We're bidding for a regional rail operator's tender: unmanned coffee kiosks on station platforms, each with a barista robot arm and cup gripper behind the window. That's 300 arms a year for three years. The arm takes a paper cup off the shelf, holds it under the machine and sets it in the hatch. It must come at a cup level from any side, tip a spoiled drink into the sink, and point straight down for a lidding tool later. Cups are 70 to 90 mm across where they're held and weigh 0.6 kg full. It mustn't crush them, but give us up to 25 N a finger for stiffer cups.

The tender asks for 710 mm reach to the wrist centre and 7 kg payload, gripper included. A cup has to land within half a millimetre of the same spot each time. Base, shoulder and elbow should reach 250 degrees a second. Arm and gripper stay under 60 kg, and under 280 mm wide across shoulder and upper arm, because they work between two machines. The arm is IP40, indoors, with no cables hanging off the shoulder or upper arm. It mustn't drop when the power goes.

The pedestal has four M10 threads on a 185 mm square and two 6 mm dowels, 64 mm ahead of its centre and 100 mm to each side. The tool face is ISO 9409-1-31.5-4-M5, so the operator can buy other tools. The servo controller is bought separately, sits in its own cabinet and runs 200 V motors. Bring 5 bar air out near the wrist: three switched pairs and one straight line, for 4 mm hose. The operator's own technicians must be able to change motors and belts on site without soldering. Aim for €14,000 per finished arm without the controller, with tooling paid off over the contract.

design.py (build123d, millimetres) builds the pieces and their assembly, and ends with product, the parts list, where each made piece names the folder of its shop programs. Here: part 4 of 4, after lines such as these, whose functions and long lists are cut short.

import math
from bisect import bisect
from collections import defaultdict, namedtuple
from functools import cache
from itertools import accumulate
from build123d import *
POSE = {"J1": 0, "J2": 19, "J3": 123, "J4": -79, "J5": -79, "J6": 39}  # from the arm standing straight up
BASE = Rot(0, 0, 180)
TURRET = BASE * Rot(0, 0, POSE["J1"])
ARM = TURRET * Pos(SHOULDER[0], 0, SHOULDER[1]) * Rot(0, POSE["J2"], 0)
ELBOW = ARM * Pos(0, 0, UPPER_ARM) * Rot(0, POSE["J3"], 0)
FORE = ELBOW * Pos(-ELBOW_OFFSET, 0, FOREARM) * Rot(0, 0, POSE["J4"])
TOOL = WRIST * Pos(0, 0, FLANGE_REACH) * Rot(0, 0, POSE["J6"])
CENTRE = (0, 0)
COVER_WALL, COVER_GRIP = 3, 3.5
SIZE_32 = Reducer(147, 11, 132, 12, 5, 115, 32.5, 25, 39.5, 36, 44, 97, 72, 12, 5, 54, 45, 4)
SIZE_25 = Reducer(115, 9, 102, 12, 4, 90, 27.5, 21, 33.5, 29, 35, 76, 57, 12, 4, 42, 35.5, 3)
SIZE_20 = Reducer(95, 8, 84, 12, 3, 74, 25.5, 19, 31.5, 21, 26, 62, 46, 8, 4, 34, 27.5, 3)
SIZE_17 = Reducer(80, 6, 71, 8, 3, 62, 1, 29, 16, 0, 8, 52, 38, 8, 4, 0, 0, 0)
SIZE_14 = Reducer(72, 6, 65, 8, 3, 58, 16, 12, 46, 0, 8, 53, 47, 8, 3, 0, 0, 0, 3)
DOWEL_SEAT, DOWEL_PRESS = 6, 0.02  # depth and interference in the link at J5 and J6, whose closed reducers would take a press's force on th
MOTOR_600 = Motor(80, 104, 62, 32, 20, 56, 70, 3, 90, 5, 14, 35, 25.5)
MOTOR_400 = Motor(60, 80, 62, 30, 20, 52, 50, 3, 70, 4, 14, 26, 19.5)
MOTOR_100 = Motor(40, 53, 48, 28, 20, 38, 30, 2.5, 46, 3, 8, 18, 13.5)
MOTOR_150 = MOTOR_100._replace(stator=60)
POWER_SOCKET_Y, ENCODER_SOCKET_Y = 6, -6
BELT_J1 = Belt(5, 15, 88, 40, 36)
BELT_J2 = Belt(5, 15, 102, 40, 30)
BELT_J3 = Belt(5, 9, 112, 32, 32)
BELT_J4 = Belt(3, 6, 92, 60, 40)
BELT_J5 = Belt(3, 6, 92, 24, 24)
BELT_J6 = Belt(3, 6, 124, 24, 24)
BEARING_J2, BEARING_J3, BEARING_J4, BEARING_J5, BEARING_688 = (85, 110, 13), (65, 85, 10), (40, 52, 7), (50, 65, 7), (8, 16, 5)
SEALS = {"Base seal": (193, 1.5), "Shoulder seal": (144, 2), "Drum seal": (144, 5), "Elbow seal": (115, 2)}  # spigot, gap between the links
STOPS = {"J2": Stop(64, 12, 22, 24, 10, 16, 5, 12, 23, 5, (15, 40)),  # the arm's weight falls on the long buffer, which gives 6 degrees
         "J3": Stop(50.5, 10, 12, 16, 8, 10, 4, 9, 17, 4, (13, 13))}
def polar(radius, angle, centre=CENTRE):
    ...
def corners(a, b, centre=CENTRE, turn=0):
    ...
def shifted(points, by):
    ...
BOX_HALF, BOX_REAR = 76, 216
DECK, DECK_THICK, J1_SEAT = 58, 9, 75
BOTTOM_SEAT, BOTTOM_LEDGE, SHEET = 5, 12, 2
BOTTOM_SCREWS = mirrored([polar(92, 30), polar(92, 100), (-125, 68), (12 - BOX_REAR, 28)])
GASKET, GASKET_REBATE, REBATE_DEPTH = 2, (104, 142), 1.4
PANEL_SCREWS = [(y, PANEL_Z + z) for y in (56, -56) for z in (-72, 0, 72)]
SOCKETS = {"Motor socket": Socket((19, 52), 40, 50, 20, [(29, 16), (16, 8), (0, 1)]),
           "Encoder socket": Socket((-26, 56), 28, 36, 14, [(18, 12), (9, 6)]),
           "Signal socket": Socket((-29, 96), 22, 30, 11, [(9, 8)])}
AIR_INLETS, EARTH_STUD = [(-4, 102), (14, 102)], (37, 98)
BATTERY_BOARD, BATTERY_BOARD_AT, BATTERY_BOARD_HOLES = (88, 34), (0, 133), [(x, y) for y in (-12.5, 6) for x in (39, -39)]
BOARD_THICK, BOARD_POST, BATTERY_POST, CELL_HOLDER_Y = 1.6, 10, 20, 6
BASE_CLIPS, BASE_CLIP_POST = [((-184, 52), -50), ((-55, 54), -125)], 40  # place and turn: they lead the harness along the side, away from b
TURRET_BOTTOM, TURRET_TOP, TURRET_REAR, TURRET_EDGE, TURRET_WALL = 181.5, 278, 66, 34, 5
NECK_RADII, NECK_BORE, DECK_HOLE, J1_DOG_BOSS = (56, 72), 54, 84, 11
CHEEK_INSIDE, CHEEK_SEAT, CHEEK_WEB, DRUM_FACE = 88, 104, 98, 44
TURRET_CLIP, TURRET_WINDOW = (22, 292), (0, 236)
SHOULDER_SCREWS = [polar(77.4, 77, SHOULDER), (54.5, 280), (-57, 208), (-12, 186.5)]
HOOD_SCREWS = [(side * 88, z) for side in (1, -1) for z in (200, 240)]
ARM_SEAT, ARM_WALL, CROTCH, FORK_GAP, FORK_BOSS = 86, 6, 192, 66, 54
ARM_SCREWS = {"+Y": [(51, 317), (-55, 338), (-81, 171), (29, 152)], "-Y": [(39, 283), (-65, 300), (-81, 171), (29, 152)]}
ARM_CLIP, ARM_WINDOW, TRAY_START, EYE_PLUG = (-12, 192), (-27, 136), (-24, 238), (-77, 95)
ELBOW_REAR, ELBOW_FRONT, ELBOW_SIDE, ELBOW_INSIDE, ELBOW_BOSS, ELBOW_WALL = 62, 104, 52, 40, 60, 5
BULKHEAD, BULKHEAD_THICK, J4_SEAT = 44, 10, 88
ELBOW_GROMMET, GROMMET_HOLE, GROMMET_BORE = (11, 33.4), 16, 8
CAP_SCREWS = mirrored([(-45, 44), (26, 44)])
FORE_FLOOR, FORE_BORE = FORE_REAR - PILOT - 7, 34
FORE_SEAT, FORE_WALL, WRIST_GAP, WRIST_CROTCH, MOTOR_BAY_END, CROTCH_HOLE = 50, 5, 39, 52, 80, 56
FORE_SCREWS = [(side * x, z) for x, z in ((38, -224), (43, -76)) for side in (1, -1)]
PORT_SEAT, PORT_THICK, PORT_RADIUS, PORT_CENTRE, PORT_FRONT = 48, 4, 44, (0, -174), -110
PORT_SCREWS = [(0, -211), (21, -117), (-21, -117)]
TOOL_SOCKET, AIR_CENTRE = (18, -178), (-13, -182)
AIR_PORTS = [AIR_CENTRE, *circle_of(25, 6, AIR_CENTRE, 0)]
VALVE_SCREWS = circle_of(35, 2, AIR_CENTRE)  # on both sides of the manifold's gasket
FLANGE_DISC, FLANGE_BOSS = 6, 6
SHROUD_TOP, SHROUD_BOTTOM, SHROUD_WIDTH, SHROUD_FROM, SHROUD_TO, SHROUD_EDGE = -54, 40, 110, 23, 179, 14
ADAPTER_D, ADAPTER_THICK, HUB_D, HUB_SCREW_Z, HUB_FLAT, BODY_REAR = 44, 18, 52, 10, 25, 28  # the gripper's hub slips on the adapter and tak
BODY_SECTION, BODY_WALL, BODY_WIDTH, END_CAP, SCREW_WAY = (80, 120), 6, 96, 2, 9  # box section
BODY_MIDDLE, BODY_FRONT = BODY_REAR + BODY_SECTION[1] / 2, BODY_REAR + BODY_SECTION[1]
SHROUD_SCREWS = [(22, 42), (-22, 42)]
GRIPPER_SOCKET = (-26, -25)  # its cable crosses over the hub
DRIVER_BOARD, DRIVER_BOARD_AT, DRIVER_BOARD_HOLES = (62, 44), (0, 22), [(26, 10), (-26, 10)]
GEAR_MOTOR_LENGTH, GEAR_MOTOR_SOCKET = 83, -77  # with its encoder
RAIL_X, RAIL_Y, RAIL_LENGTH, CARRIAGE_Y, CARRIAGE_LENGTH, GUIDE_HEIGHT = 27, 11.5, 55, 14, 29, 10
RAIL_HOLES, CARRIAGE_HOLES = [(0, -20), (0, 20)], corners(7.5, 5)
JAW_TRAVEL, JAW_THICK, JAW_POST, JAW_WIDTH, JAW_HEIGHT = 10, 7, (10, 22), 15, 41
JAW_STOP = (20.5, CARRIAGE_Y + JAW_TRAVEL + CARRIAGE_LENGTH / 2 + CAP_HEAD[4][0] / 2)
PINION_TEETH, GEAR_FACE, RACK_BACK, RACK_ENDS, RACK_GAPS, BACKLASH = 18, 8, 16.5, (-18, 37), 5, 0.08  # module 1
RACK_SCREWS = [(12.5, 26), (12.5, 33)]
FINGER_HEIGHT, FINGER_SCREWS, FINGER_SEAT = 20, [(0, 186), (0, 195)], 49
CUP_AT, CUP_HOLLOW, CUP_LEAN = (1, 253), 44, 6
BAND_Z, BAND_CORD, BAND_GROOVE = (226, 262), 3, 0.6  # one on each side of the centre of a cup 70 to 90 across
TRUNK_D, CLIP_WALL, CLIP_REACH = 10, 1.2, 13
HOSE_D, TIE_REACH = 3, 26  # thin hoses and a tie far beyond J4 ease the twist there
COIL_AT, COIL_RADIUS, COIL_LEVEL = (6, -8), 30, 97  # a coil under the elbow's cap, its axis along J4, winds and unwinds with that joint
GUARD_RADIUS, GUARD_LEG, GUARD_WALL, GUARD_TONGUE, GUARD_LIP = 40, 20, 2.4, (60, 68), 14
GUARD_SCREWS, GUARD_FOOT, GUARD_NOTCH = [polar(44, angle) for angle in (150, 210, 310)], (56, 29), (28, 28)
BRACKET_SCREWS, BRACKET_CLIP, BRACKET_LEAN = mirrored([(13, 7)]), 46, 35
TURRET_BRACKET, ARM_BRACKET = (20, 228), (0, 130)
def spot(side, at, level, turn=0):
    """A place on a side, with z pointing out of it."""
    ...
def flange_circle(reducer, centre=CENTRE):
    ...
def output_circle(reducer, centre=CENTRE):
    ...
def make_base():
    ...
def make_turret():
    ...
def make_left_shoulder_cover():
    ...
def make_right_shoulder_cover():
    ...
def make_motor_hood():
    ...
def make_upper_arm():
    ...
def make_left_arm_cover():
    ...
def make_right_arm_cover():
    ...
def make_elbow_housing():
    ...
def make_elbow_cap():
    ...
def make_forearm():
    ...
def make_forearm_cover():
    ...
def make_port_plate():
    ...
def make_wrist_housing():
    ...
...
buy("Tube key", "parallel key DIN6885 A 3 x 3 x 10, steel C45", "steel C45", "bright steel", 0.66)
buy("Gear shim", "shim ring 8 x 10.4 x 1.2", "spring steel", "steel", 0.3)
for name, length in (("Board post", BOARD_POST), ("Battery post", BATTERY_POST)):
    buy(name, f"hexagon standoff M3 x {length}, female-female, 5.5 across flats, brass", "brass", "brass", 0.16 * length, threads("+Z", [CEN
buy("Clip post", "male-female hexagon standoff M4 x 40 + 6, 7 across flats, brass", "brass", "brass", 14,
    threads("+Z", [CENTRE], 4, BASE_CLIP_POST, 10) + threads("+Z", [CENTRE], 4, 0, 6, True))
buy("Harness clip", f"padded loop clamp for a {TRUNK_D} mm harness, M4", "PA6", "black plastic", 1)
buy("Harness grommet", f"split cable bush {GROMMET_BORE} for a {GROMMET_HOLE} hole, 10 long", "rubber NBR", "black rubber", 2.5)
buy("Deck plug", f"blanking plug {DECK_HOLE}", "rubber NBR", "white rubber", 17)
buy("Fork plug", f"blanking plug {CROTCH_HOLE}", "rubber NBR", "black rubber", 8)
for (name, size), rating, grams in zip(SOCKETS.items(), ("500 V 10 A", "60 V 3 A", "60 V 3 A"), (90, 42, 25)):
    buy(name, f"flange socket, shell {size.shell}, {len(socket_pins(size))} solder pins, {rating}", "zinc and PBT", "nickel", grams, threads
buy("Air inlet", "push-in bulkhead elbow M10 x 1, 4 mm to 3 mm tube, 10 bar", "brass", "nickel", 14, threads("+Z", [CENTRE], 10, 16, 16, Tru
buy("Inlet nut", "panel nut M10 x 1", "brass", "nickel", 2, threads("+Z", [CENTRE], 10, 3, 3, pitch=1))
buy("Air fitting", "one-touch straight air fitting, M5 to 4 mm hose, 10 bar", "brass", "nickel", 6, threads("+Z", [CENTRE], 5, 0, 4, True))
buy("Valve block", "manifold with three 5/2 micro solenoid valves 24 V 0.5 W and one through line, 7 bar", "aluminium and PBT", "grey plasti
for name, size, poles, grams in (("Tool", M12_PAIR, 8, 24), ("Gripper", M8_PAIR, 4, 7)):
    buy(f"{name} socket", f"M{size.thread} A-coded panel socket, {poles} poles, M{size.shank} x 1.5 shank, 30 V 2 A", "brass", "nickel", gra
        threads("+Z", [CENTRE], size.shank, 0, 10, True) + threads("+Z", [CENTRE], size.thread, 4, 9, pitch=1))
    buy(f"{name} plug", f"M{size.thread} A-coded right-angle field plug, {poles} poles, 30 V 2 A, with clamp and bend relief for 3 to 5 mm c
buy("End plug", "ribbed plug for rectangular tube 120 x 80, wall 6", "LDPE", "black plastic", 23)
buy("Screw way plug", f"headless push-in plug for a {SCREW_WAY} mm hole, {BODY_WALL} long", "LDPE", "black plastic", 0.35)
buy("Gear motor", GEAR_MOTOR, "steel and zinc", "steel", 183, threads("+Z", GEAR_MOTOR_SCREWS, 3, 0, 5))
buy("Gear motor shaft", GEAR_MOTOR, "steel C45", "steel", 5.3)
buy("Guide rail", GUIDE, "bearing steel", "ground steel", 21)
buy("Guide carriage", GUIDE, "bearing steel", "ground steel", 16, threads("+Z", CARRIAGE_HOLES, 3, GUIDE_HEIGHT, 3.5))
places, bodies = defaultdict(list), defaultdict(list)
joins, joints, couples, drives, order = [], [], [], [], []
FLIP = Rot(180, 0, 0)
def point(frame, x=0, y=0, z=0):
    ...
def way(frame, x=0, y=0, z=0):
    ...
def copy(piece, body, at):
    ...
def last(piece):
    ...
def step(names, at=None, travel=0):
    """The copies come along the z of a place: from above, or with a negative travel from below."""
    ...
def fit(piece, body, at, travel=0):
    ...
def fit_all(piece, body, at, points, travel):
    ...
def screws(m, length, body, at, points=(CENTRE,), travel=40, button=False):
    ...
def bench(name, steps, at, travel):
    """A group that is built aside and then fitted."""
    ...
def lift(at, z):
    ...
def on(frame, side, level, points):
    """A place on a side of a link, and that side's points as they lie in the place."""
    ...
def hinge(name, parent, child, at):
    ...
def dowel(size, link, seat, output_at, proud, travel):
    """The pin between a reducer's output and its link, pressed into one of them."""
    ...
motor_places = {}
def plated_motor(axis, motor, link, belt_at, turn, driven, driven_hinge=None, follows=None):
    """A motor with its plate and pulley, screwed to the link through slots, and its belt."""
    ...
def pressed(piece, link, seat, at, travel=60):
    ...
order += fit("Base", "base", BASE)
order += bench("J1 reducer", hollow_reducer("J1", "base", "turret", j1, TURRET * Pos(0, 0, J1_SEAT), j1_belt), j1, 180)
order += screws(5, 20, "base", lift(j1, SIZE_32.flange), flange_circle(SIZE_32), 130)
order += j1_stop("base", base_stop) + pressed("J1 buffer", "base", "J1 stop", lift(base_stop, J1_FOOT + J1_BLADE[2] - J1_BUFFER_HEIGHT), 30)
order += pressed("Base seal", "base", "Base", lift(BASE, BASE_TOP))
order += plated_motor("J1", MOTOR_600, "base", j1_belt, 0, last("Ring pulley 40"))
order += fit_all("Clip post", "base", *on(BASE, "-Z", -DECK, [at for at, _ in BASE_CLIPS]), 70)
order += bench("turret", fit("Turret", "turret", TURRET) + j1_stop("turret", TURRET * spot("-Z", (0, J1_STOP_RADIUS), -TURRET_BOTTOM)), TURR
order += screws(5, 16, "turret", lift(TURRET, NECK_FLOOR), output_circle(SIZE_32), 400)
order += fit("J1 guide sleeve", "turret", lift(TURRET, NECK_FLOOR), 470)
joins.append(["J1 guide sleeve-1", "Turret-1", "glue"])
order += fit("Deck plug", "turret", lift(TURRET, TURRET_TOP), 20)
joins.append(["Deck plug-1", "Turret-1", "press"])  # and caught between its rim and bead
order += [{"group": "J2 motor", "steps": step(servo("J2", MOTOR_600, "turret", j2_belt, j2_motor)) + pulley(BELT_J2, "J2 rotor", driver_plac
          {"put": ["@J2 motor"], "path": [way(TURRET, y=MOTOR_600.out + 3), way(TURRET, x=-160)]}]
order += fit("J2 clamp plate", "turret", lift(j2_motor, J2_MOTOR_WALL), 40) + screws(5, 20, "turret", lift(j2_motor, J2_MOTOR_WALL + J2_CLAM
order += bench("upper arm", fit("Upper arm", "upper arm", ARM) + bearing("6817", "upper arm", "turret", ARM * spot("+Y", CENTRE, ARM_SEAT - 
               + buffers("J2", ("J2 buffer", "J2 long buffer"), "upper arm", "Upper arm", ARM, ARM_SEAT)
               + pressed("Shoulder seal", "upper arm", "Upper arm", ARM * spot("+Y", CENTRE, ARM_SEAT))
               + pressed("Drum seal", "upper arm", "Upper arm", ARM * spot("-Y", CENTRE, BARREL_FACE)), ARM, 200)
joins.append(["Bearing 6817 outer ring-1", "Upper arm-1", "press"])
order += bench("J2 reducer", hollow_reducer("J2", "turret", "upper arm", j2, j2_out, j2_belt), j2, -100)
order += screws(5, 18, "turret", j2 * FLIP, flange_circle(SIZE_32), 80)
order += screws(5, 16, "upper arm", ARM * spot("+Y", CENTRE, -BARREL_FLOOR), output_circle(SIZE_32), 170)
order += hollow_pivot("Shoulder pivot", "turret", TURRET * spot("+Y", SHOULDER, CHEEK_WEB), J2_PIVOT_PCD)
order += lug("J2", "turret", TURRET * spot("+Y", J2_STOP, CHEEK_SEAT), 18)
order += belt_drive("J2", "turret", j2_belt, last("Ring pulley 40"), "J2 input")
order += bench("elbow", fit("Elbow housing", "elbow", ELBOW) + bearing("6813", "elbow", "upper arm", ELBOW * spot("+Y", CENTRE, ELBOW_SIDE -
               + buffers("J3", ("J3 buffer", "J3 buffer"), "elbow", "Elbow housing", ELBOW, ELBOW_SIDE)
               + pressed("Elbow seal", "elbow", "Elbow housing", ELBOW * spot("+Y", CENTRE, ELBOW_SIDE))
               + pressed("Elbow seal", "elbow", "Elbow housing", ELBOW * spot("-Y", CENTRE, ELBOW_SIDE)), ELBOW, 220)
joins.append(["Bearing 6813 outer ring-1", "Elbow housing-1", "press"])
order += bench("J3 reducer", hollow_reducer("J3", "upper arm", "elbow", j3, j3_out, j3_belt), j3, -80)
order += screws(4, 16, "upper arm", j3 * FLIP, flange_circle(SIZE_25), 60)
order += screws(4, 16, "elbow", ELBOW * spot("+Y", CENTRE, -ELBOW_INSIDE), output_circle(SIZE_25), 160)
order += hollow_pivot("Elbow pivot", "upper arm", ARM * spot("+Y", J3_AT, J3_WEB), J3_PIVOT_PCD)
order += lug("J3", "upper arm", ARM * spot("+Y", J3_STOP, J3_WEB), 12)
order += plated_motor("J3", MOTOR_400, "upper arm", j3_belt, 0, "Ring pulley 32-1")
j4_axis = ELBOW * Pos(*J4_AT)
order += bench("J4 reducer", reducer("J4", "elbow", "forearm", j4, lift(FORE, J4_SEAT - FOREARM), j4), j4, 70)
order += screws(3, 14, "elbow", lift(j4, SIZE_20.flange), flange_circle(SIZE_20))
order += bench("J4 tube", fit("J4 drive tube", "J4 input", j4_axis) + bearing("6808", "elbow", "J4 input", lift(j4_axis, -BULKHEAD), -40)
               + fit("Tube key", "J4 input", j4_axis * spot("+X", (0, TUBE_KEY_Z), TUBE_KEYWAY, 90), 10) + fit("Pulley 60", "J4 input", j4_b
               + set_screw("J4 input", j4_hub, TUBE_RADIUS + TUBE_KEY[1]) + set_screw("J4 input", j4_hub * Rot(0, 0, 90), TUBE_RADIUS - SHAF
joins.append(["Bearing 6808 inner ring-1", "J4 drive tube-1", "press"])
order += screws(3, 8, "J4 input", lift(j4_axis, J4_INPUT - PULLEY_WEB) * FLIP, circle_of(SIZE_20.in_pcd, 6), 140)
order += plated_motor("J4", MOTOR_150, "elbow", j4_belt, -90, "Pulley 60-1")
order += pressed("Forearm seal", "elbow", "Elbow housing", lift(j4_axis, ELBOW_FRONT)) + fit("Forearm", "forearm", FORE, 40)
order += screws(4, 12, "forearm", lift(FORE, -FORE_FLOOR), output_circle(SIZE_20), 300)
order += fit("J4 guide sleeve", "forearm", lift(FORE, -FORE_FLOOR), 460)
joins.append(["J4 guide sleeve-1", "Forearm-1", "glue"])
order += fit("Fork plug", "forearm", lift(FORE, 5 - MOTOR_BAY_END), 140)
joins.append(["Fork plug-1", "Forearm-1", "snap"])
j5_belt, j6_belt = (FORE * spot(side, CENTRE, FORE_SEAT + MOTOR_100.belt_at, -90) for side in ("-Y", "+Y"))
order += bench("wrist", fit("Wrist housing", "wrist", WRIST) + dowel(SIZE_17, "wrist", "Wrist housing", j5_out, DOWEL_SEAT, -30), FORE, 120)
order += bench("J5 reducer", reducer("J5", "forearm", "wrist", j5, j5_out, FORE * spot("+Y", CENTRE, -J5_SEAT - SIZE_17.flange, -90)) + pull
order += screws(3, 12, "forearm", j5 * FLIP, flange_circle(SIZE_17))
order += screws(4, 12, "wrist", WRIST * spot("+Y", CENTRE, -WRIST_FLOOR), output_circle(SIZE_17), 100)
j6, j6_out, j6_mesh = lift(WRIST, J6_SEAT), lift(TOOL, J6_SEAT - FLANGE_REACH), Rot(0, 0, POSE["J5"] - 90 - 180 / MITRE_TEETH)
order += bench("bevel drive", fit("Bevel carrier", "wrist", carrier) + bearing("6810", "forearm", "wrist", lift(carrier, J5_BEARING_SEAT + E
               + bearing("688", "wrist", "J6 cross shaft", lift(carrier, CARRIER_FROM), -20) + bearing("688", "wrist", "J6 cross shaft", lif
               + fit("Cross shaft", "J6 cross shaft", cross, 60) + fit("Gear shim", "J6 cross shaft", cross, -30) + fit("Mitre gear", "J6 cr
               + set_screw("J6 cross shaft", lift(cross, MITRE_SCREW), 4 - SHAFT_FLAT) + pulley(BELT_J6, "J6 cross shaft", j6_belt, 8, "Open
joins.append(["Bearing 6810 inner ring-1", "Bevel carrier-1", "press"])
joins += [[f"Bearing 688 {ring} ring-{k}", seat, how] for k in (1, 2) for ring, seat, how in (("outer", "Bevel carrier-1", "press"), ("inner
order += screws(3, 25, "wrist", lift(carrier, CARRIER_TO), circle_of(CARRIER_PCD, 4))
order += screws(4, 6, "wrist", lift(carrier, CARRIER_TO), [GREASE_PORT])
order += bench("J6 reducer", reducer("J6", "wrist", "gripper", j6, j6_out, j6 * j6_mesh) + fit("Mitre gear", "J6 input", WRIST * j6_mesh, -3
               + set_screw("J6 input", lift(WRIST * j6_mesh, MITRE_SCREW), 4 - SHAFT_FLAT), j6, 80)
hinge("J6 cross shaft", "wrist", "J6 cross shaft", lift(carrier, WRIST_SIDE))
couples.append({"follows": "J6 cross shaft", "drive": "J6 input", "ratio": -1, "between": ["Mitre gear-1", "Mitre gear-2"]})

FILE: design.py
order += screws(3, 12, "wrist", lift(j6, SIZE_14.flange), flange_circle(SIZE_14))
order += bench("tool flange", fit("Tool flange", "gripper", TOOL) + dowel(SIZE_14, "gripper", "Tool flange", j6_out, DOWEL_SEAT, -20), TOOL, 30)
order += screws(3, 10, "gripper", lift(TOOL, -FLANGE_BOSS), output_circle(SIZE_14))

# The harness is threaded through the loops of the J1 and J4 belts after these are on. To change them, the J1 belt goes over the connector plate,
# and for the J4 belt the forearm's branches are unplugged and drawn back, and the coil guard comes off: their plugs pass the sleeve one after another.
# The wrist motors and the plates at the harness's two ends are plugged in as they are fitted.
CLIPS = {"entry": ("base", BASE * spot("-Z", BASE_CLIPS[0][0], BASE_CLIP_POST - DECK, BASE_CLIPS[0][1])),
         "base": ("base", BASE * spot("-Z", BASE_CLIPS[1][0], BASE_CLIP_POST - DECK, BASE_CLIPS[1][1])),
         "turret": ("turret", TURRET * spot("+Y", TURRET_CLIP, CHEEK_WEB, 180)), "upper arm": ("upper arm", ARM * spot("+Y", ARM_CLIP, ARM_SEAT, 180))}
order += fit("Harness grommet", "elbow", ELBOW * spot("-Z", ELBOW_GROMMET, BULKHEAD), 50)
joins.append(["Harness grommet-1", "Elbow housing-1", "press"])
order += fit("Coil guard", "elbow", j4_axis, -40) + screws(4, 10, "elbow", *on(j4_axis, "-Z", BULKHEAD + GUARD_WALL, GUARD_SCREWS), 70, button=True)
for link, at in CLIPS.values():
    order += fit("Harness clip", link, at, 30) + screws(4, 10, link, lift(at, 2 * CLIP_WALL), button=True)
for name, link, at in (("neck", "turret", TURRET * spot("+Y", TURRET_BRACKET, CHEEK_SEAT)), ("barrel", "upper arm", ARM * spot("+Y", ARM_BRACKET, ARM_SEAT))):
    clip = at * spot("-X", (0, -BRACKET_CLIP), 0, 90 - BRACKET_LEAN)  # it is closed round the harness outside the window
    CLIPS[name] = link, clip
    unit = (fit("Clip bracket", link, at) + fit("Harness clip", link, clip, 30) + screws(4, 10, link, lift(clip, 2 * CLIP_WALL), button=True)
            + fit("Clip nut", link, lift(clip, -SHEET) * FLIP, 20))
    order += [{"group": f"{name} clamp", "steps": unit}, {"put": [f"@{name} clamp"], "path": [way(at, z=1), way(at, x=-16, y=-10), way(at, z=70)]}]
    order += screws(4, 10, link, lift(at, SHEET), BRACKET_SCREWS, button=True)
order += plated_motor("J5", MOTOR_100, "forearm", j5_belt, 90, "Open pulley 24-1")
order += plated_motor("J6", MOTOR_100, "forearm", j6_belt, -90, "Open pulley 24-2", "J6 cross shaft", "J5")

panel = BASE * spot("-X", CENTRE, BOX_REAR, 180)  # x to the robot's right, y up
outside, battery_board = lift(panel, SHEET), panel * Pos(*BATTERY_BOARD_AT, -BATTERY_POST - BOARD_THICK)
unit = fit("Connector plate", "base", panel)
for piece, size in SOCKETS.items():  # they go in from behind, so they are soldered and sleeved on the harness board
    unit += fit(piece, "base", panel * Pos(*size.at), -40) + screws(3, 6, "base", outside, corners(size.screw, size.screw, size.at), button=True)
unit += fit_all("Air inlet", "base", panel, AIR_INLETS, -40) + fit_all("Inlet nut", "base", outside, AIR_INLETS, 30)
unit += screws(4, 12, "base", outside, [EARTH_STUD], button=True) + fit("Earth nut", "base", panel * Pos(*EARTH_STUD) * FLIP, 30)
unit += fit("Earth nut", "base", panel * Pos(*EARTH_STUD, -4.2) * FLIP, 30)  # clamps the earth wire's ring on the first nut
unit += bench("battery board", fit("Battery board", "base", battery_board) + fit_all("Battery post", "base", lift(battery_board, BOARD_THICK), BATTERY_BOARD_HOLES, 30)
              + screws(3, 6, "base", *on(battery_board, "-Z", 0, BATTERY_BOARD_HOLES), button=True), panel, -30)
unit += screws(3, 6, "base", outside, BATTERY_POSTS[:2], button=True)
order += fit("Connector gasket", "base", lift(panel, -REBATE_DEPTH), 30) + bench("connector plate", unit, panel, 60)
order += screws(4, 10, "base", outside, PANEL_SCREWS, button=True)
order += fit("Battery hatch", "base", outside * Pos(*HATCH_AT), 30) + screws(3, 10, "base", lift(outside, SHEET), BATTERY_POSTS[2:], button=True)

ports = FORE * spot("-X", CENTRE, PORT_SEAT, 180)  # x to the forearm's right, y toward the wrist
port_face = lift(ports, PORT_THICK)
order += bench("port plate", fit("Port plate", "forearm", ports) + fit("Tool socket", "forearm", port_face * Pos(*TOOL_SOCKET), 30) + fit_all("Air fitting", "forearm", port_face, AIR_PORTS, 30)
               + fit("Valve block", "forearm", ports, -30) + screws(3, 10, "forearm", port_face, VALVE_SCREWS, button=True), ports, 50)
order += screws(3, 10, "forearm", port_face, PORT_SCREWS, button=True)

# Covers
order += fit("Bottom plate", "base", lift(BASE, BOTTOM_SEAT - SHEET), -30) + screws(4, 8, "base", *on(BASE, "-Z", SHEET - BOTTOM_SEAT, BOTTOM_SCREWS), button=True)
for piece, link, frame, side, seat, points, m in (
        ("Motor hood", "turret", TURRET, "-X", TURRET_REAR, HOOD_SCREWS, 4),
        ("Left shoulder cover", "turret", TURRET, "+Y", CHEEK_SEAT, SHOULDER_SCREWS, 3),
        ("Right shoulder cover", "turret", TURRET, "-Y", CHEEK_SEAT, SHOULDER_SCREWS, 3),
        ("Left arm cover", "upper arm", ARM, "+Y", ARM_SEAT, ARM_SCREWS["+Y"], 4),
        ("Right arm cover", "upper arm", ARM, "-Y", ARM_SEAT, ARM_SCREWS["-Y"], 4),
        ("Elbow cap", "elbow", ELBOW, "-Z", ELBOW_REAR, CAP_SCREWS, 4),
        ("Forearm cover", "forearm", FORE, "+Y", FORE_SEAT, FORE_SCREWS, 3),
        ("Forearm cover", "forearm", FORE * Rot(0, 0, 180), "+Y", FORE_SEAT, FORE_SCREWS, 3)):
    at, points = on(frame, side, seat + COVER_GRIP, points)
    order += step([copy(piece, link, frame)], at, 30) + screws(m, 10, link, at, points)
order += screws(4, 8, "upper arm", ARM * spot("+Y", EYE_PLUG, ARM_SEAT - 4))  # closes the accessory thread beside the arm's cover

# Gripper: built and tried on the bench, then slipped on its adapter
order += bench("adapter", fit("Gripper adapter", "gripper", TOOL) + pressed("Dowel pin 5x40", "gripper", "Gripper adapter", TOOL * Pos(*TOOL_PIN_AT, -6), 50), TOOL, 30)
order += screws(5, 20, "gripper", lift(TOOL, ADAPTER_THICK - 6), TOOL_SCREWS)
gripper_plug, body_front, gear_motor = TOOL * spot("-Z", GRIPPER_SOCKET, -BODY_REAR, 198), lift(TOOL, BODY_FRONT), lift(TOOL, BODY_FRONT - BODY_WALL)
unit = fit("Gripper body", "gripper", TOOL) + fit("Gripper socket", "gripper", gripper_plug, 30)
unit += fit("Gripper hub", "gripper", TOOL, -30) + screws(5, 14, "gripper", lift(TOOL, BODY_REAR + BODY_WALL), TOOL_SCREWS, 170)
unit += [{"put": [copy("Gear motor", "gripper", gear_motor), copy("Gear motor shaft", "pinion", gear_motor)], "path": [way(TOOL, z=-18), way(TOOL, y=-80)]}]
unit += screws(3, 10, "gripper", body_front, GEAR_MOTOR_SCREWS, button=True)
for xy in TOOL_SCREWS:  # the gear motor's face behind them keeps the plugs from being pushed through
    unit += pressed("Screw way plug", "gripper", "Gripper body", body_front * Pos(*xy), 30)
posts = TOOL * Pos(*DRIVER_BOARD_AT, BODY_REAR + BODY_WALL)
unit += bench("gripper board", fit("Gripper board", "gripper", lift(posts, BOARD_POST)) + fit_all("Board post", "gripper", posts, DRIVER_BOARD_HOLES, -20)
              + screws(3, 6, "gripper", lift(posts, BOARD_POST + BOARD_THICK), DRIVER_BOARD_HOLES, button=True), TOOL * spot("+Y", CENTRE, 0), 60)
unit += screws(3, 10, "gripper", *on(TOOL, "-Z", -BODY_REAR, shifted(DRIVER_BOARD_HOLES, DRIVER_BOARD_AT)), button=True)
unit += fit("Pinion", "pinion", lift(TOOL, JAW_BASE - GEAR_FACE + 0.5), 30)
joins.append(["Pinion-1", "Gear motor shaft-1", "glue"])  # the flat carries the torque
GRIP_FORCE = 25  # N a jaw at most; the controller sets width and force, about 4 N for a paper cup
GRIP_TORQUE = GRIP_FORCE * PINION_TEETH / 1000
RACK_RATE = math.radians(PINION_TEETH / 2)  # mm a degree
hinge("grip", "gripper", "pinion", gear_motor)
joints[-1]["range"] = [-JAW_TRAVEL / RACK_RATE, JAW_TRAVEL / RACK_RATE]
drives.append({"joint": "grip", "by": ["Gear motor-1", "Gear motor shaft-1"], "rated": GRIP_TORQUE, "peak": GRIP_TORQUE, "speed": 300, "brake": False})
JAWS, stops = {"left jaw": TOOL, "right jaw": TOOL * Rot(0, 0, 180)}, []
for jaw, frame in JAWS.items():
    rail = frame * Pos(RAIL_X, RAIL_Y, BODY_FRONT)
    unit += step([copy("Guide rail", "gripper", rail), copy("Guide carriage", jaw, frame * Pos(RAIL_X, CARRIAGE_Y, BODY_FRONT))], rail, 30)
    unit += screws(3, 8, "gripper", lift(rail, 3), RAIL_HOLES) + screws(4, 6, "gripper", lift(frame, BODY_FRONT), [JAW_STOP])
    stops.append({"joint": jaw, "at": JAW_TRAVEL, "between": [last("Guide carriage"), last("Cap screw M4x6")]})
    top = lift(frame, JAW_BASE + JAW_THICK)
    unit += bench(jaw, fit("Jaw", jaw, frame) + fit("Rack", jaw, lift(frame, JAW_BASE - GEAR_FACE), -20) + screws(3, 12, jaw, top, RACK_SCREWS), frame, 40)
    unit += screws(3, 10, jaw, top, JAW_SCREWS) + pressed("End plug", "gripper", "Gripper body", frame * spot("+Y", (0, BODY_MIDDLE), BODY_WIDTH / 2), 30)
    joints.append({"name": jaw, "type": "slide", "on": "gripper", "moves": jaw, "at": point(rail, z=4.5), "axis": way(frame, y=1), "range": [-JAW_TRAVEL, JAW_TRAVEL]})
    couples.append({"follows": jaw, "drive": "grip", "ratio": RACK_RATE, "between": [last("Rack"), "Pinion-1"]})
unit += [{"put": [copy("Gripper plug", "gripper", gripper_plug)], "path": [way(TOOL, z=-8), way(TOOL, x=-60)]}]
unit += step([copy("Gripper shroud", "gripper", TOOL)], TOOL * spot("-X", CENTRE, 0), 90) + screws(3, 20, "gripper", *on(TOOL, "-X", -SHROUD_TOP, SHROUD_SCREWS))
for jaw, frame in JAWS.items():
    unit += step([copy("Finger", jaw, frame)], frame * spot("+Y", CENTRE, 0), 40) + screws(4, 35, jaw, *on(frame, "+Y", FINGER_SEAT, FINGER_SCREWS), 60)
    for band in ("Root band", "Tip band"):
        buy(band, f"silicone grip ring, {BAND_CORD} wide, food grade", "silicone", "white rubber", 0.5)
        unit += pressed(band, jaw, "Finger", frame, 80)  # a ring that grips by its own stretch, drawn as fitted
order += bench("gripper", unit, TOOL, 40)
for side in ("+Y", "-Y"):
    order += screws(5, 12, "gripper", TOOL * spot(side, (0, HUB_SCREW_Z), HUB_FLAT), travel=25)
tool_plug = port_face * Pos(*TOOL_SOCKET)
order += fit("Tool plug", "forearm", tool_plug, 40)

# ================================================================ wiring
# The controller stands in its own cabinet and plugs into the base: the motor socket carries 200 V alone, the other two only 24 V and less.
#   200 V drives     one six-axis servo drive; U, V, W and earth to each motor: J1 and J2 3.8 A, J3 2.7 A, J4 1.4 A, J5 and J6 0.9 A
#   24 V brakes      one output an axis, 0.3 to 0.4 A; springs apply them when it is off. An amplifier that is off shorts its motor, so a released link sinks slowly
#   5 V encoders     0.5 A with a screened RS-485 pair on which the drive polls the six by address; the terminator in J6's encoder is switched on.
#                    The battery board adds the 3.6 V backup. All six lines, the common return too, are looped on in each plug and none passes
#                    through an encoder, so that one motor can be unplugged without the others losing count
#   24 V tool        0.5 A and an RS-485 pair to the gripper board (width and force out; position and "cup held" back); three outputs of 20 mA to the valves
#   Earth            each casting that holds a 200 V motor is earthed through that motor; the connector plate has a stud of its own
#   Fuses            the mains fuse and the amplifiers' current limits are in the cabinet; the gripper board has its own 1 A fuse
#   Stop             the kiosk's stop button and door switch cut the amplifiers and the brake outputs in two channels, in the cabinet
ends, holds, wires, cables = {}, {}, [], []
BUS_SUPPLY = [("+5V", 1, "AWG25 PTFE flex red", 0.5), ("GND", 4, "AWG25 PTFE flex black", 0.5)]  # two fill a contact for AWG22; 4% is lost at J6
BUS_DATA = [("D+", 2, "blue"), ("D-", 3, "violet")]
SCREEN_PIN, VBAT_PIN = 5, 6
TOOL_LINES = [("+24V", "brown", 0.5), ("A", "white", 0.02), ("GND", "blue", 0.5), ("B", "black", 0.02)]  # the spare signal lines are not wired
PAIR = {"kind": "2x0.05 screened twisted pair robot cable", "d": 1.9}


def socket_end(piece):
    """The solder cups behind a panel socket, in rings."""
    size = SOCKETS[piece]
    return {"on": f"{piece}-1", "by": "solder", "at": point(panel, *size.at, -6), "out": way(panel, z=-1),
            "pins": {str(k): point(panel, *xy, -6) for k, xy in enumerate(socket_pins(size, size.at), 1)}}


def breakout(frame, at, along):
    return {"at": point(frame, *at), "along": way(frame, *along)}


def plug_pair(by, link, frame, at, out, name, harness):
    half = {"by": by, "body": link, "at": point(frame, *at)}
    ends[name] = {**half, "out": way(frame, *out), "mates": f"{harness}.arm"}
    return {**half, "out": way(frame, *-Vector(out)), "mates": f"Arm.{name}"}


def bus_leg(start, end, backup=True):
    """One leg of the encoder chain; the screen has a pin of its own and is earthed in the cabinet."""
    singles = [[net, f"{start}.{pin}", f"{end}.{pin}", wire, amps] for net, pin, wire, amps in BUS_SUPPLY]
    singles += [["VBAT", f"{start}.{VBAT_PIN}", f"{end}.{VBAT_PIN}", "AWG28 PTFE flex orange", 0.001]] * backup
    cores = [[net, str(pin), str(pin), colour, 0.02] for net, pin, colour in BUS_DATA]
    return singles, {**PAIR, "from": start, "to": end, "cores": [*cores, ["SCREEN", str(SCREEN_PIN), str(SCREEN_PIN), "screen", 0]]}


def lead(frame, *points):
    return [point(frame, *at) for at in points]


ends.update(motors=socket_end("Motor socket"), encoders=socket_end("Encoder socket"), signal=socket_end("Signal socket"))
ends["earth"] = {"on": "Earth nut-1", "by": "ring M4", "at": point(panel, *EARTH_STUD, -3.2), "out": way(panel, y=-1), "row": way(panel, z=-1)}
ends["bus in"], ends["bus out"] = ({"board": "Battery board-1", "ref": ref} for ref in ("J1", "J2"))
legs = [bus_leg("encoders", "bus in", backup=False)]
wires.append(["PE", "motors.25", "earth.1", "AWG18 PTFE green-yellow"])
before = "bus out"
for index, (axis, (motor, case_at, cap)) in enumerate(motor_places.items()):
    size, amps = {MOTOR_600: ("AWG20", 3.8), MOTOR_400: ("AWG22", 2.7), MOTOR_150: ("AWG24", 1.4), MOTOR_100: ("AWG24", 0.9)}[motor]
    for name, plug, y in ((axis, "Micro-Fit 2x3", POWER_SOCKET_Y), (f"{axis} bus", "DF11 2x3", ENCODER_SOCKET_Y)):
        ends[name] = {"on": cap, "by": plug, "at": point(case_at, motor.cap / 2, y, socket_level(motor)), "out": way(case_at, x=1), "row": way(case_at, z=1), "keyed": "numbered sleeves"}
    wires += [[f"{axis} {phase}", f"motors.{3 * index + k}", f"{axis}.{k}", f"{size} PTFE flex 600 V {colour}", amps] for k, (phase, colour) in enumerate(zip("UVW", ("red", "white", "black")), 1)]
    wires.append(["PE", f"motors.{19 + index}", f"{axis}.4", f"{size} PTFE flex green-yellow", 0])
    wires += [[f"{axis} brake{sign}", f"encoders.{7 + 2 * index + k}", f"{axis}.{5 + k}", f"AWG26 PTFE flex {colour}", 0.4] for k, (sign, colour) in enumerate(zip("+-", ("yellow", "grey")))]
    legs.append(bus_leg(before, f"{axis} bus"))
    before = f"{axis} bus"
wires += [wire for singles, _ in legs for wire in singles]
cables += [pair for _, pair in legs]

# The J4 motor gets its two leads on the bench; their plugs hang behind the elbow pivot's bore. The tool socket's lead unplugs under the port plate.
j4_power, j4_bus, (j4_singles, j4_pair) = ends["J4"], ends["J4 bus"], bus_leg("arm", "motor")
short_leads = [
    {"name": "J4 lead", "after": "Pulley 40-1",
     "ends": {"motor": j4_power, "arm": plug_pair("Micro-Fit 2x3", "elbow", ELBOW, (29, 31, 16), (0, 0, -1), "J4", "J4 lead")},
     "runs": [["arm", 46, *lead(ELBOW, (38, 33, 46)), "motor"]],
     "wires": [[net, f"arm.{to[3:]}", f"motor.{to[3:]}", *rest] for net, _, to, *rest in wires if to.startswith("J4.")]},
    {"name": "J4 bus lead", "after": "Pulley 40-1",
     "ends": {"motor": j4_bus, "arm": plug_pair("DF11 2x3", "elbow", ELBOW, (14, 29, 18), (0, 0, -1), "J4 bus", "J4 bus lead")},
     "runs": [["arm", 52, *lead(ELBOW, (24, 33, 46)), "motor"]],
     "wires": j4_singles, "cables": [j4_pair]},
    {"name": "Tool lead", "after": "Tool socket-1",
     "ends": {"socket": {"on": "Tool socket-1", "by": "solder", "at": point(port_face, *TOOL_SOCKET, -M12_PAIR.behind), "out": way(ports, z=-1), "row": way(ports, x=1), "pitch": 2},
              "arm": plug_pair("Micro-Fit 2x2", "forearm", FORE, (8, -28, -200), (1, 0, 0), "tool", "Tool lead")},
     "runs": [{"via": ["socket", 52, "arm"], "cover": "twisted"}],
     "wires": [[f"tool {net}", f"arm.{k}", f"socket.{k}", f"AWG26 PTFE {colour}", amps] for k, (net, colour, amps) in enumerate(TOOL_LINES, 1)]},
]
ends["valves"] = {"on": "Valve block-1", "by": "JST PH 4", "at": point(ports, *VALVE_SOCKET, -VALVE_DEPTH), "out": way(ports, z=-1), "row": way(ports, x=1)}
wires += [[f"tool {net}", f"signal.{k}", f"tool.{k}", f"AWG26 PTFE flex {colour}", amps] for k, (net, colour, amps) in enumerate(TOOL_LINES, 1) if k % 2]
cables.append({"kind": "2x0.05 twisted pair robot cable", "d": 1.5, "from": "signal", "to": "tool",
               "cores": [[f"tool {net}", str(k), str(k), colour, amps] for k, (net, colour, amps) in enumerate(TOOL_LINES, 1) if not k % 2]})
wires += [[f"valve {net}", f"signal.{4 + k}", f"valves.{k}", f"AWG28 PTFE flex {colour}", 0.06] for k, (net, colour) in enumerate(zip(("common", 1, 2, 3), ("pink", "green", "yellow", "grey")), 1)]
for k, (inlet, port) in enumerate(zip(AIR_INLETS, VALVE_INLETS), 1):
    ends[f"air in {k}"] = {"on": f"Air inlet-{k}", "by": "fitting", "at": point(panel, inlet[0], inlet[1] - 14, -12), "out": way(panel, y=-1)}
    ends[f"air out {k}"] = {"on": "Valve block-1", "by": "fitting", "at": point(ports, *port, -VALVE_DEPTH), "out": way(ports, z=-1)}
    cables.append({"kind": "PU robot hose", "d": HOSE_D, "from": f"air in {k}", "to": f"air out {k}"})

for k, (name, (_, at)) in enumerate(CLIPS.items(), 1):
    holds[name] = {"by": f"Harness clip-{k}", "at": point(at, CLIP_REACH, 0, TRUNK_D / 2 + CLIP_WALL), "along": way(at, y=1)}
holds["elbow"] = {"by": "Harness grommet-1", **breakout(ELBOW, (*ELBOW_GROMMET, BULKHEAD_THICK / 2 - BULKHEAD), (0, 0, -1))}
holds["forearm"] = {"tie": "J4 guide sleeve-1", **breakout(FORE, (0, 0, TIE_REACH - FORE_FLOOR), (0, 0, 1))}
holds.update({"foot": breakout(BASE, (-188, 20, 27), (0.2, 0.8, -0.6)), "riser": breakout(BASE, (-180, 8, 74), (0, 0, 1)),
              "knee": breakout(ELBOW, (*ELBOW_GROMMET, -19), (0, 0, -1)), "bay": breakout(FORE, (34, 0, -164), (0.3, 0, 1))})
# Through J1 and J4 the fine-stranded wires lie loose and greased, with no jacket, so that each twists by itself.
# The leads of J2 and J3 leave the trunk beyond the clamps at neck and barrel, where no joint moves it.
COIL = [(*polar(COIL_RADIUS, angle, COIL_AT), -COIL_LEVEL) for angle in range(180, 451, 45)]
runs = [
    ["motors", 68, *lead(BASE, (-190, -8, 46)), "foot", 32, "entry", 122, "base", 368, *lead(BASE, (-20, 14, 11), (0, 0, 34), (0, 0, 120)), "neck", 86, *lead(TURRET, (9, 100, 256)), "turret",
     272, *lead(TURRET, (18, 109, 340), (28, 100, 378), (30, 65, 395)), *lead(ARM, (-2, 38, 30), (-5, 35, 85)), "barrel", 92, *lead(ARM, (-19, 86, 160)), "upper arm",
     242, *lead(ARM, (-14, 92, 280), (-3, 80, 326), (0, 56, 340)), "knee", 20, "elbow",
     510, *lead(ELBOW, (6, 30, -66), (-10, 17, -80), *COIL, (-14, 10, -88), (-21, 1, -66), (-20, 0, 40)), "forearm", 58, "bay"],
    ["foot", 56, *lead(BASE, (-184, 6, 46)), "riser"], ["riser", 46, "encoders"], ["riser", 50, "signal"], ["riser", 50, "bus in"], ["riser", 64, "bus out"],
    ["riser", 108, *lead(BASE, (-180, 14, 130), (-176, 10, 160)), "J1"], ["riser", 112, *lead(BASE, (-180, -6, 130), (-174, -6, 160)), "J1 bus"],
    ["riser", 74, *lead(BASE, (-196, -22, 72)), "earth"], ["foot", 72, *lead(BASE, (-200, 4, 50)), "air in 1"], ["foot", 78, *lead(BASE, (-196, -2, 56)), "air in 2"],
    ["neck", 135, *lead(TURRET, (8, 78, 238), (-20, 72, 244), (-52, 45, 228)), "J2"], ["neck", 135, *lead(TURRET, (8, 78, 240), (-18, 68, 252), (-48, 45, 241)), "J2 bus"],
    ["barrel", 145, *lead(ARM, (-12, 60, 138), (-28, 54, 132), (-22, 42, 102), (-4, 30, 88), (2, 18, 98)), "J3"],
    ["barrel", 145, *lead(ARM, (-14, 61, 142), (-35, 55, 136), (-35, 45, 106), (-19, 32, 89), (-12, 19, 97)), "J3 bus"],
    ["knee", 36, "J4"], ["knee", 35, "J4 bus"],
    ["bay", 88, *lead(FORE, (38, 24, -112)), "J5"], ["bay", 78, *lead(FORE, (34, 24, -122)), "J5 bus"],
    ["bay", 55, *lead(FORE, (39, -20, -150)), "J6"], ["bay", 62, *lead(FORE, (35, -20, -140)), "J6 bus"],
    ["forearm", 85, *lead(FORE, (16, -8, -180), (34, -20, -190)), "tool"], ["forearm", 80, *lead(FORE, (12, 18, -182), (0, 28, -198)), "valves"],
    ["forearm", 105, *lead(FORE, (14, 6, -176), (26, 16, -192), (2, 14, -192)), "air out 1"], ["forearm", 105, *lead(FORE, (12, 10, -176), (22, 28, -188), (0, 26, -188)), "air out 2"],
]
MOTOR_LINES = [("M+", "red", 0.35), ("M-", "white", 0.35), ("GND", "black", 0.01), ("+5V", "blue", 0.01), ("ENC_A", "yellow", 0.01), ("ENC_B", "green", 0.01)]
harnesses = [
    {"name": "Arm", "after": "@barrel clamp", "ends": ends, "holds": holds, "runs": runs, "wires": wires, "cables": cables},
    *short_leads,
    {"name": "Gripper motor", "after": "Pinion-1",
     "ends": {"bridge": {"board": "Gripper board-1", "ref": "J2"},
              "motor": {"on": "Gear motor-1", "by": "JST PH 6", "at": point(gear_motor, 0, 15, GEAR_MOTOR_SOCKET), "out": way(TOOL, y=1), "row": way(TOOL, x=-1)}},
     "runs": [["bridge", 36, "motor"]],
     "wires": [[net, f"bridge.{k}", f"motor.{k}", f"AWG26 {colour}", amps] for k, (net, colour, amps) in enumerate(MOTOR_LINES, 1)]},
    {"name": "Gripper supply", "after": "Pinion-1",
     "ends": {"socket": {"on": "Gripper socket-1", "by": "solder", "at": point(gripper_plug, z=-M8_PAIR.behind), "out": way(TOOL, z=1), "row": way(TOOL, x=1), "pitch": 2},
              "bridge": {"board": "Gripper board-1", "ref": "J1"}},
     "runs": [{"via": ["socket", 85, *lead(TOOL, (-25, -6, 76)), "bridge"], "cover": "twisted"}],
     "wires": [[net, f"socket.{k}", f"bridge.{pin}", f"AWG24 {colour}", amps] for k, (pin, (net, colour, amps)) in enumerate(zip((1, 3, 4, 2), TOOL_LINES), 1)]},
    {"name": "Tool cable",
     "ends": {name: {"on": f"{name} socket-1", "drawn": f"{name} plug-1", "by": by, "at": point(at, 0, size.arm + size.boot, size.bend), "out": way(at, y=1)}
              for name, by, at, size in (("Tool", "M12 8", tool_plug, M12_PAIR), ("Gripper", "M8 4", gripper_plug, M8_PAIR))},
     "runs": [["Tool", 670, *lead(FORE, (-94, 5, -86), (-117, 49, -40), (-132, 93, -9), (-131, 136, -15), (-110, 142, -63), (-97, 93, -67), (-94, 44, -48)),
               *lead(TOOL, (-30, 0, 0), (-10, -28, 0), (23, -19, 2), (26, 15, 6), (-5, 33, 10), (-32, 24, 12)), "Gripper"]],  # a spare turn round the hub pays out as J6 turns back
     "cables": [{"kind": "2x2x0.14 twisted pair robot cable", "d": TOOL_CABLE_D, "from": "Tool", "to": "Gripper",  # polyurethane jacket; one pair for the supply, one for RS-485
                 "cores": [[TOOL_LINES[pin - 1][0], str(pin), str(pin), *TOOL_LINES[pin - 1][1:]] for pin in (1, 3, 2, 4)]}]},
]


def go(seconds, *angles):
    return {"move": dict(zip(POSE, angles)), "seconds": seconds}


SHOW = [
    {"move": {"grip": 60}, "seconds": 0.3},
    go(0.6, 10, 5, -4, 10, 4, -5),
    {"move": {"grip": -23}, "seconds": 0.4},
    go(0.7, 0, -14, -8, -3, 2, 20),
    go(0.6, -15, -12, -12, 34, 42, -1),
    go(0.6, -30, -12, -21, 79, 60, -39),
    go(1.1, 58, 5, -17, 79, 39, -39),
    go(0.6, 57, 22, -26, 79, 31, -39),
    {"move": {"grip": 60}, "seconds": 0.4},
    go(1.1, 0, 0, 0, 0, 0, 0),
]

if __name__ == "__main__":

    def copies(name, piece):
        return [at * piece for at in places[name]]

    assembly = Compound(children=[
        *copies("Base", make_base()),  # Base

        *copies("J1 reducer housing", reducer_housing(SIZE_32)),  # J1 reducer housing
        *copies("J1 reducer output", reducer_output(SIZE_32)),  # J1 reducer output
        *copies("J1 wave generator", reducer_input(SIZE_32)),  # J1 wave generator
        *copies("Ring pulley 40", ring_pulley(BELT_J1, SIZE_32)),  # Ring pulley 40
        *copies("J1 stop", make_j1_stop()),  # J1 stop
        *copies("J1 buffer", make_j1_buffer()),  # J1 buffer
        *copies("Base seal", face_seal(*SEALS["Base seal"])),  # Base seal
        *copies("600 W motor stator", motor_stator(MOTOR_600)),  # 600 W motor stator
        *copies("600 W motor brake", motor_brake(MOTOR_600)),  # 600 W motor brake
        *copies("600 W motor encoder", motor_encoder(MOTOR_600)),  # 600 W motor encoder
        *copies("600 W motor rotor", motor_rotor(MOTOR_600)),  # 600 W motor rotor
        *copies("J1 motor plate", make_j1_motor_plate()),  # J1 motor plate
        *copies("Pulley 36", shaft_pulley(BELT_J1, BELT_J1.driver, MOTOR_600.shaft)),  # Pulley 36
        *copies("Set screw", make_set_screw()),  # Set screw
        *copies("J1 belt", timing_belt(BELT_J1)),  # J1 belt
        *copies("Clip post", make_clip_post()),  # Clip post
        *copies("Turret", make_turret()),  # Turret
        *copies("J1 guide sleeve", make_j1_guide_sleeve()),  # J1 guide sleeve
        *copies("Deck plug", blanking_plug(DECK_HOLE, TURRET_WALL, rim=3)),  # Deck plug
        *copies("Upper arm", make_upper_arm()),  # Upper arm
        *copies("Bearing 6817 outer ring", bearing_ring(BEARING_J2, outer=True)),  # Bearing 6817 outer ring
        *copies("Bearing 6817 inner ring", bearing_ring(BEARING_J2, outer=False)),  # Bearing 6817 inner ring
        *copies("Shoulder seal", face_seal(*SEALS["Shoulder seal"])),  # Shoulder seal
        *copies("Drum seal", face_seal(*SEALS["Drum seal"])),  # Drum seal
        *copies("J2 reducer housing", reducer_housing(SIZE_32)),  # J2 reducer housing
        *copies("J2 reducer output", reducer_output(SIZE_32)),  # J2 reducer output
        *copies("J2 wave generator", reducer_input(SIZE_32)),  # J2 wave generator
        *copies("Shoulder pivot", make_shoulder_pivot()),  # Shoulder pivot
        *copies("J2 stop", stop_lug(STOPS["J2"])),  # J2 stop
        *copies("J2 buffer", groove_buffer(STOPS["J2"])),  # J2 buffer
        *copies("J2 long buffer", groove_buffer(STOPS["J2"], end=1)),  # J2 long buffer
        *copies("J2 clamp plate", make_j2_clamp_plate()),  # J2 clamp plate
        *copies("Pulley 30", shaft_pulley(BELT_J2, BELT_J2.driver, MOTOR_600.shaft)),  # Pulley 30
        *copies("J2 belt", timing_belt(BELT_J2)),  # J2 belt
        *copies("Elbow housing", make_elbow_housing()),  # Elbow housing
        *copies("Bearing 6813 outer ring", bearing_ring(BEARING_J3, outer=True)),  # Bearing 6813 outer ring
        *copies("Bearing 6813 inner ring", bearing_ring(BEARING_J3, outer=False)),  # Bearing 6813 inner ring
        *copies("Elbow seal", face_seal(*SEALS["Elbow seal"])),  # Elbow seal
        *copies("J3 reducer housing", reducer_housing(SIZE_25)),  # J3 reducer housing
        *copies("J3 reducer output", reducer_output(SIZE_25)),  # J3 reducer output
        *copies("J3 wave generator", reducer_input(SIZE_25)),  # J3 wave generator
        *copies("Ring pulley 32", ring_pulley(BELT_J3, SIZE_25)),  # Ring pulley 32
        *copies("Elbow pivot", make_elbow_pivot()),  # Elbow pivot
        *copies("J3 stop", stop_lug(STOPS["J3"])),  # J3 stop
        *copies("J3 buffer", groove_buffer(STOPS["J3"])),  # J3 buffer
        *copies("400 W motor stator", motor_stator(MOTOR_400)),  # 400 W motor stator
        *copies("400 W motor brake", motor_brake(MOTOR_400)),  # 400 W motor brake
        *copies("400 W motor encoder", motor_encoder(MOTOR_400)),  # 400 W motor encoder
        *copies("400 W motor rotor", motor_rotor(MOTOR_400)),  # 400 W motor rotor
        *copies("J3 motor plate", make_j3_motor_plate()),  # J3 motor plate
        *copies("Pulley 32", shaft_pulley(BELT_J3, BELT_J3.driver, MOTOR_400.shaft)),  # Pulley 32
        *copies("J3 belt", timing_belt(BELT_J3)),  # J3 belt
        *copies("J4 reducer housing", reducer_housing(SIZE_20)),  # J4 reducer housing
        *copies("J4 reducer output", reducer_output(SIZE_20)),  # J4 reducer output
        *copies("J4 wave generator", reducer_input(SIZE_20)),  # J4 wave generator
        *copies("J4 drive tube", make_j4_drive_tube()),  # J4 drive tube
        *copies("Bearing 6808 outer ring", bearing_ring(BEARING_J4, outer=True)),  # Bearing 6808 outer ring
        *copies("Bearing 6808 inner ring", bearing_ring(BEARING_J4, outer=False)),  # Bearing 6808 inner ring
        *copies("Tube key", make_tube_key()),  # Tube key
        *copies("Pulley 60", shaft_pulley(BELT_J4, BELT_J4.driven, BEARING_J4[0], flanges=1)),  # Pulley 60
        *copies("150 W motor stator", motor_stator(MOTOR_150)),  # 150 W motor stator
        *copies("150 W motor brake", motor_brake(MOTOR_150)),  # 150 W motor brake
        *copies("150 W motor encoder", motor_encoder(MOTOR_150)),  # 150 W motor encoder
        *copies("150 W motor rotor", motor_rotor(MOTOR_150)),  # 150 W motor rotor
        *copies("Forearm seal", make_forearm_seal()),  # Forearm seal
        *copies("Forearm", make_forearm()),  # Forearm
        *copies("J4 guide sleeve", make_j4_guide_sleeve()),  # J4 guide sleeve
        *copies("Fork plug", blanking_plug(CROTCH_HOLE, FORE_WALL)),  # Fork plug
        *copies("Wrist housing", make_wrist_housing()),  # Wrist housing
        *copies("J5 reducer housing", reducer_housing(SIZE_17)),  # J5 reducer housing
        *copies("J5 reducer output", reducer_output(SIZE_17)),  # J5 reducer output
        *copies("J5 wave generator", reducer_input(SIZE_17)),  # J5 wave generator
        *copies("Open pulley 24", shaft_pulley(BELT_J5, BELT_J5.driven, SIZE_17.shaft, flanges=1)),  # Open pulley 24
        *copies("Bevel carrier", make_bevel_carrier()),  # Bevel carrier
        *copies("Bearing 6810 outer ring", bearing_ring(BEARING_J5, outer=True)),  # Bearing 6810 outer ring
        *copies("Bearing 6810 inner ring", bearing_ring(BEARING_J5, outer=False)),  # Bearing 6810 inner ring
        *copies("Bearing 688 outer ring", bearing_ring(BEARING_688, outer=True)),  # Bearing 688 outer ring
        *copies("Bearing 688 inner ring", bearing_ring(BEARING_688, outer=False)),  # Bearing 688 inner ring
        *copies("Cross shaft", make_cross_shaft()),  # Cross shaft
        *copies("Gear shim", make_gear_shim()),  # Gear shim
        *copies("Mitre gear", make_mitre_gear()),  # Mitre gear
        *copies("J6 reducer housing", reducer_housing(SIZE_14)),  # J6 reducer housing
        *copies("J6 reducer output", reducer_output(SIZE_14)),  # J6 reducer output
        *copies("J6 wave generator", reducer_input(SIZE_14)),  # J6 wave generator
        *copies("Tool flange", make_tool_flange()),  # Tool flange
        *copies("Harness grommet", make_harness_grommet()),  # Harness grommet
        *copies("Coil guard", make_coil_guard()),  # Coil guard
        *copies("Clip bracket", make_clip_bracket()),  # Clip bracket
        *copies("Clip nut", make_m4_nut()),  # Clip nut
        *copies("Harness clip", make_harness_clip()),  # Harness clip
        *copies("100 W motor stator", motor_stator(MOTOR_100)),  # 100 W motor stator
        *copies("100 W motor brake", motor_brake(MOTOR_100)),  # 100 W motor brake
        *copies("100 W motor encoder", motor_encoder(MOTOR_100)),  # 100 W motor encoder
        *copies("100 W motor rotor", motor_rotor(MOTOR_100)),  # 100 W motor rotor
        *copies("Wrist motor plate", make_wrist_motor_plate()),  # Wrist motor plate
        *copies("Pulley 40", shaft_pulley(BELT_J4, BELT_J4.driver, MOTOR_100.shaft)),  # Pulley 40
        *copies("J4 belt", timing_belt(BELT_J4)),  # J4 belt
        *copies("Pulley 24", shaft_pulley(BELT_J5, BELT_J5.driver, MOTOR_100.shaft)),  # Pulley 24
        *copies("J5 belt", timing_belt(BELT_J5)),  # J5 belt
        *copies("J6 belt", timing_belt(BELT_J6)),  # J6 belt
        *copies("Connector plate", make_connector_plate()),  # Connector plate
        *copies("Motor socket", flange_socket(SOCKETS["Motor socket"])),  # Motor socket
        *copies("Encoder socket", flange_socket(SOCKETS["Encoder socket"])),  # Encoder socket
        *copies("Signal socket", flange_socket(SOCKETS["Signal socket"])),  # Signal socket
        *copies("Air inlet", make_air_inlet()),  # Air inlet
        *copies("Inlet nut", make_inlet_nut()),  # Inlet nut
        *copies("Earth nut", make_m4_nut()),  # Earth nut
        *copies("Board post", board_post(BOARD_POST)),  # Board post
        *copies("Battery post", board_post(BATTERY_POST)),  # Battery post
        *copies("Battery hatch", make_battery_hatch()),  # Battery hatch
        *copies("Battery board", make_battery_board()),  # Battery board
        *copies("Connector gasket", make_connector_gasket()),  # Connector gasket
        *copies("Port plate", make_port_plate()),  # Port plate
        *copies("Tool socket", round_socket(M12_PAIR)),  # Tool socket
        *copies("Air fitting", make_air_fitting()),  # Air fitting
        *copies("Valve block", make_valve_block()),  # Valve block
        *copies("Bottom plate", make_bottom_plate()),  # Bottom plate
        *copies("Motor hood", make_motor_hood()),  # Motor hood
        *copies("Left shoulder cover", make_left_shoulder_cover()),  # Left shoulder cover
        *copies("Right shoulder cover", make_right_shoulder_cover()),  # Right shoulder cover
        *copies("Left arm cover", make_left_arm_cover()),  # Left arm cover
        *copies("Right arm cover", make_right_arm_cover()),  # Right arm cover
        *copies("Elbow cap", make_elbow_cap()),  # Elbow cap
        *copies("Forearm cover", make_forearm_cover()),  # Forearm cover
        *copies("Gripper board", make_gripper_board()),  # Gripper board
        *copies("Gripper body", make_gripper_body()),  # Gripper body
        *copies("Gripper socket", round_socket(M8_PAIR)),  # Gripper socket
        *copies("Gripper adapter", make_gripper_adapter()),  # Gripper adapter
        *copies("Gripper hub", make_gripper_hub()),  # Gripper hub
        *copies("End plug", make_end_plug()),  # End plug
        *copies("Screw way plug", make_screw_way_plug()),  # Screw way plug
        *copies("Gear motor", make_gear_motor()),  # Gear motor
        *copies("Gear motor shaft", make_gear_motor_shaft()),  # Gear motor shaft
        *copies("Pinion", make_pinion()),  # Pinion
        *copies("Guide rail", make_guide_rail()),  # Guide rail
        *copies("Guide carriage", make_guide_carriage()),  # Guide carriage
        *copies("Jaw", make_jaw()),  # Jaw
        *copies("Rack", make_rack()),  # Rack
        *copies("Gripper plug", angled_plug(M8_PAIR)),  # Gripper plug
        *copies("Gripper shroud", make_gripper_shroud()),  # Gripper shroud
        *copies("Finger", make_finger()),  # Finger
        *copies("Root band", make_root_band()),  # Root band
        *copies("Tip band", make_tip_band()),  # Tip band
        *copies("Tool plug", angled_plug(M12_PAIR)),  # Tool plug
        *copies("Dowel pin 3x10", dowel_pin(3, 10)),  # Dowel pin 3x10
        *copies("Dowel pin 5x10", dowel_pin(5, 10)),  # Dowel pin 5x10
        *copies("Dowel pin 5x40", dowel_pin(5, 40)),  # Dowel pin 5x40
        *copies("Cap screw M4x8", cap_screw(4, 8)),  # Cap screw M4x8
        *copies("Cap screw M5x20", cap_screw(5, 20)),  # Cap screw M5x20
        *copies("Cap screw M6x16", cap_screw(6, 16)),  # Cap screw M6x16
        *copies("Cap screw M5x16", cap_screw(5, 16)),  # Cap screw M5x16
        *copies("Cap screw M5x18", cap_screw(5, 18)),  # Cap screw M5x18
        *copies("Button screw M4x12", button_screw(4, 12)),  # Button screw M4x12
        *copies("Cap screw M3x8", cap_screw(3, 8)),  # Cap screw M3x8
        *copies("Cap screw M4x16", cap_screw(4, 16)),  # Cap screw M4x16
        *copies("Cap screw M4x12", cap_screw(4, 12)),  # Cap screw M4x12
        *copies("Cap screw M3x14", cap_screw(3, 14)),  # Cap screw M3x14
        *copies("Cap screw M3x12", cap_screw(3, 12)),  # Cap screw M3x12
        *copies("Cap screw M3x25", cap_screw(3, 25)),  # Cap screw M3x25
        *copies("Cap screw M3x10", cap_screw(3, 10)),  # Cap screw M3x10
        *copies("Button screw M4x10", button_screw(4, 10)),  # Button screw M4x10
        *copies("Button screw M3x6", button_screw(3, 6)),  # Button screw M3x6
        *copies("Button screw M3x10", button_screw(3, 10)),  # Button screw M3x10
        *copies("Button screw M4x8", button_screw(4, 8)),  # Button screw M4x8
        *copies("Cap screw M4x10", cap_screw(4, 10)),  # Cap screw M4x10
        *copies("Cap screw M5x12", cap_screw(5, 12)),  # Cap screw M5x12
        *copies("Cap screw M5x14", cap_screw(5, 14)),  # Cap screw M5x14
        *copies("Cap screw M4x6", cap_screw(4, 6)),  # Cap screw M4x6
        *copies("Cap screw M3x20", cap_screw(3, 20)),  # Cap screw M3x20
        *copies("Cap screw M4x35", cap_screw(4, 35)),  # Cap screw M4x35
    ])

    product = {
        "name": "Barista robot arm with cup gripper",
        "yearly": 300,
        "pieces": pieces,
        "bodies": bodies,
        "joins": joins,
        "joints": joints,
        "stops": stops,
        "couples": couples,
        "drives": drives,
        "tools": [{"on": "Tool flange-1", "at": point(TOOL, z=80), "payload_kg": 5.5},  # the arm's 7 kg at its rated load centre, less the gripper
                  {"on": "Gripper body-1", "at": point(TOOL, z=CUP_AT[1]), "payload_kg": 0.6}],  # the hand: a full 20 oz cup
        "harnesses": harnesses,
        "order": order,
        "show": SHOW,
        "stands": False,
        "mounted": ["Base-1"],
        "spec": {
            "grams": 50500,
            "volts": 200,
            "ip": 40,
            "mates": [["Tool flange-1", "PCD 31.5"], ["Base-1", "holes 185"]],
            "work": [{"drive": "grip", "by": "motor", "out": "left jaw", "travel": 2 * JAW_TRAVEL, "newtons": GRIP_FORCE, "rated": 1000 * GRIP_TORQUE}],
            "loads": [{"on": "Tool flange-1", "newtons": 70, "way": [0, 0, -1], "at": point(TOOL)},
                      {"on": "Finger-1", "newtons": GRIP_FORCE, "way": way(TOOL, y=1), "at": point(TOOL, 0, *polar(CUP_HOLLOW, 0, CUP_AT))}],
            "flows": [{"of": "air", "bar": 5, "in": point(panel, *AIR_INLETS[1], 12), "out": point(port_face, *AIR_CENTRE, 12), "bore": 2}],  # the direct line
        },
    }
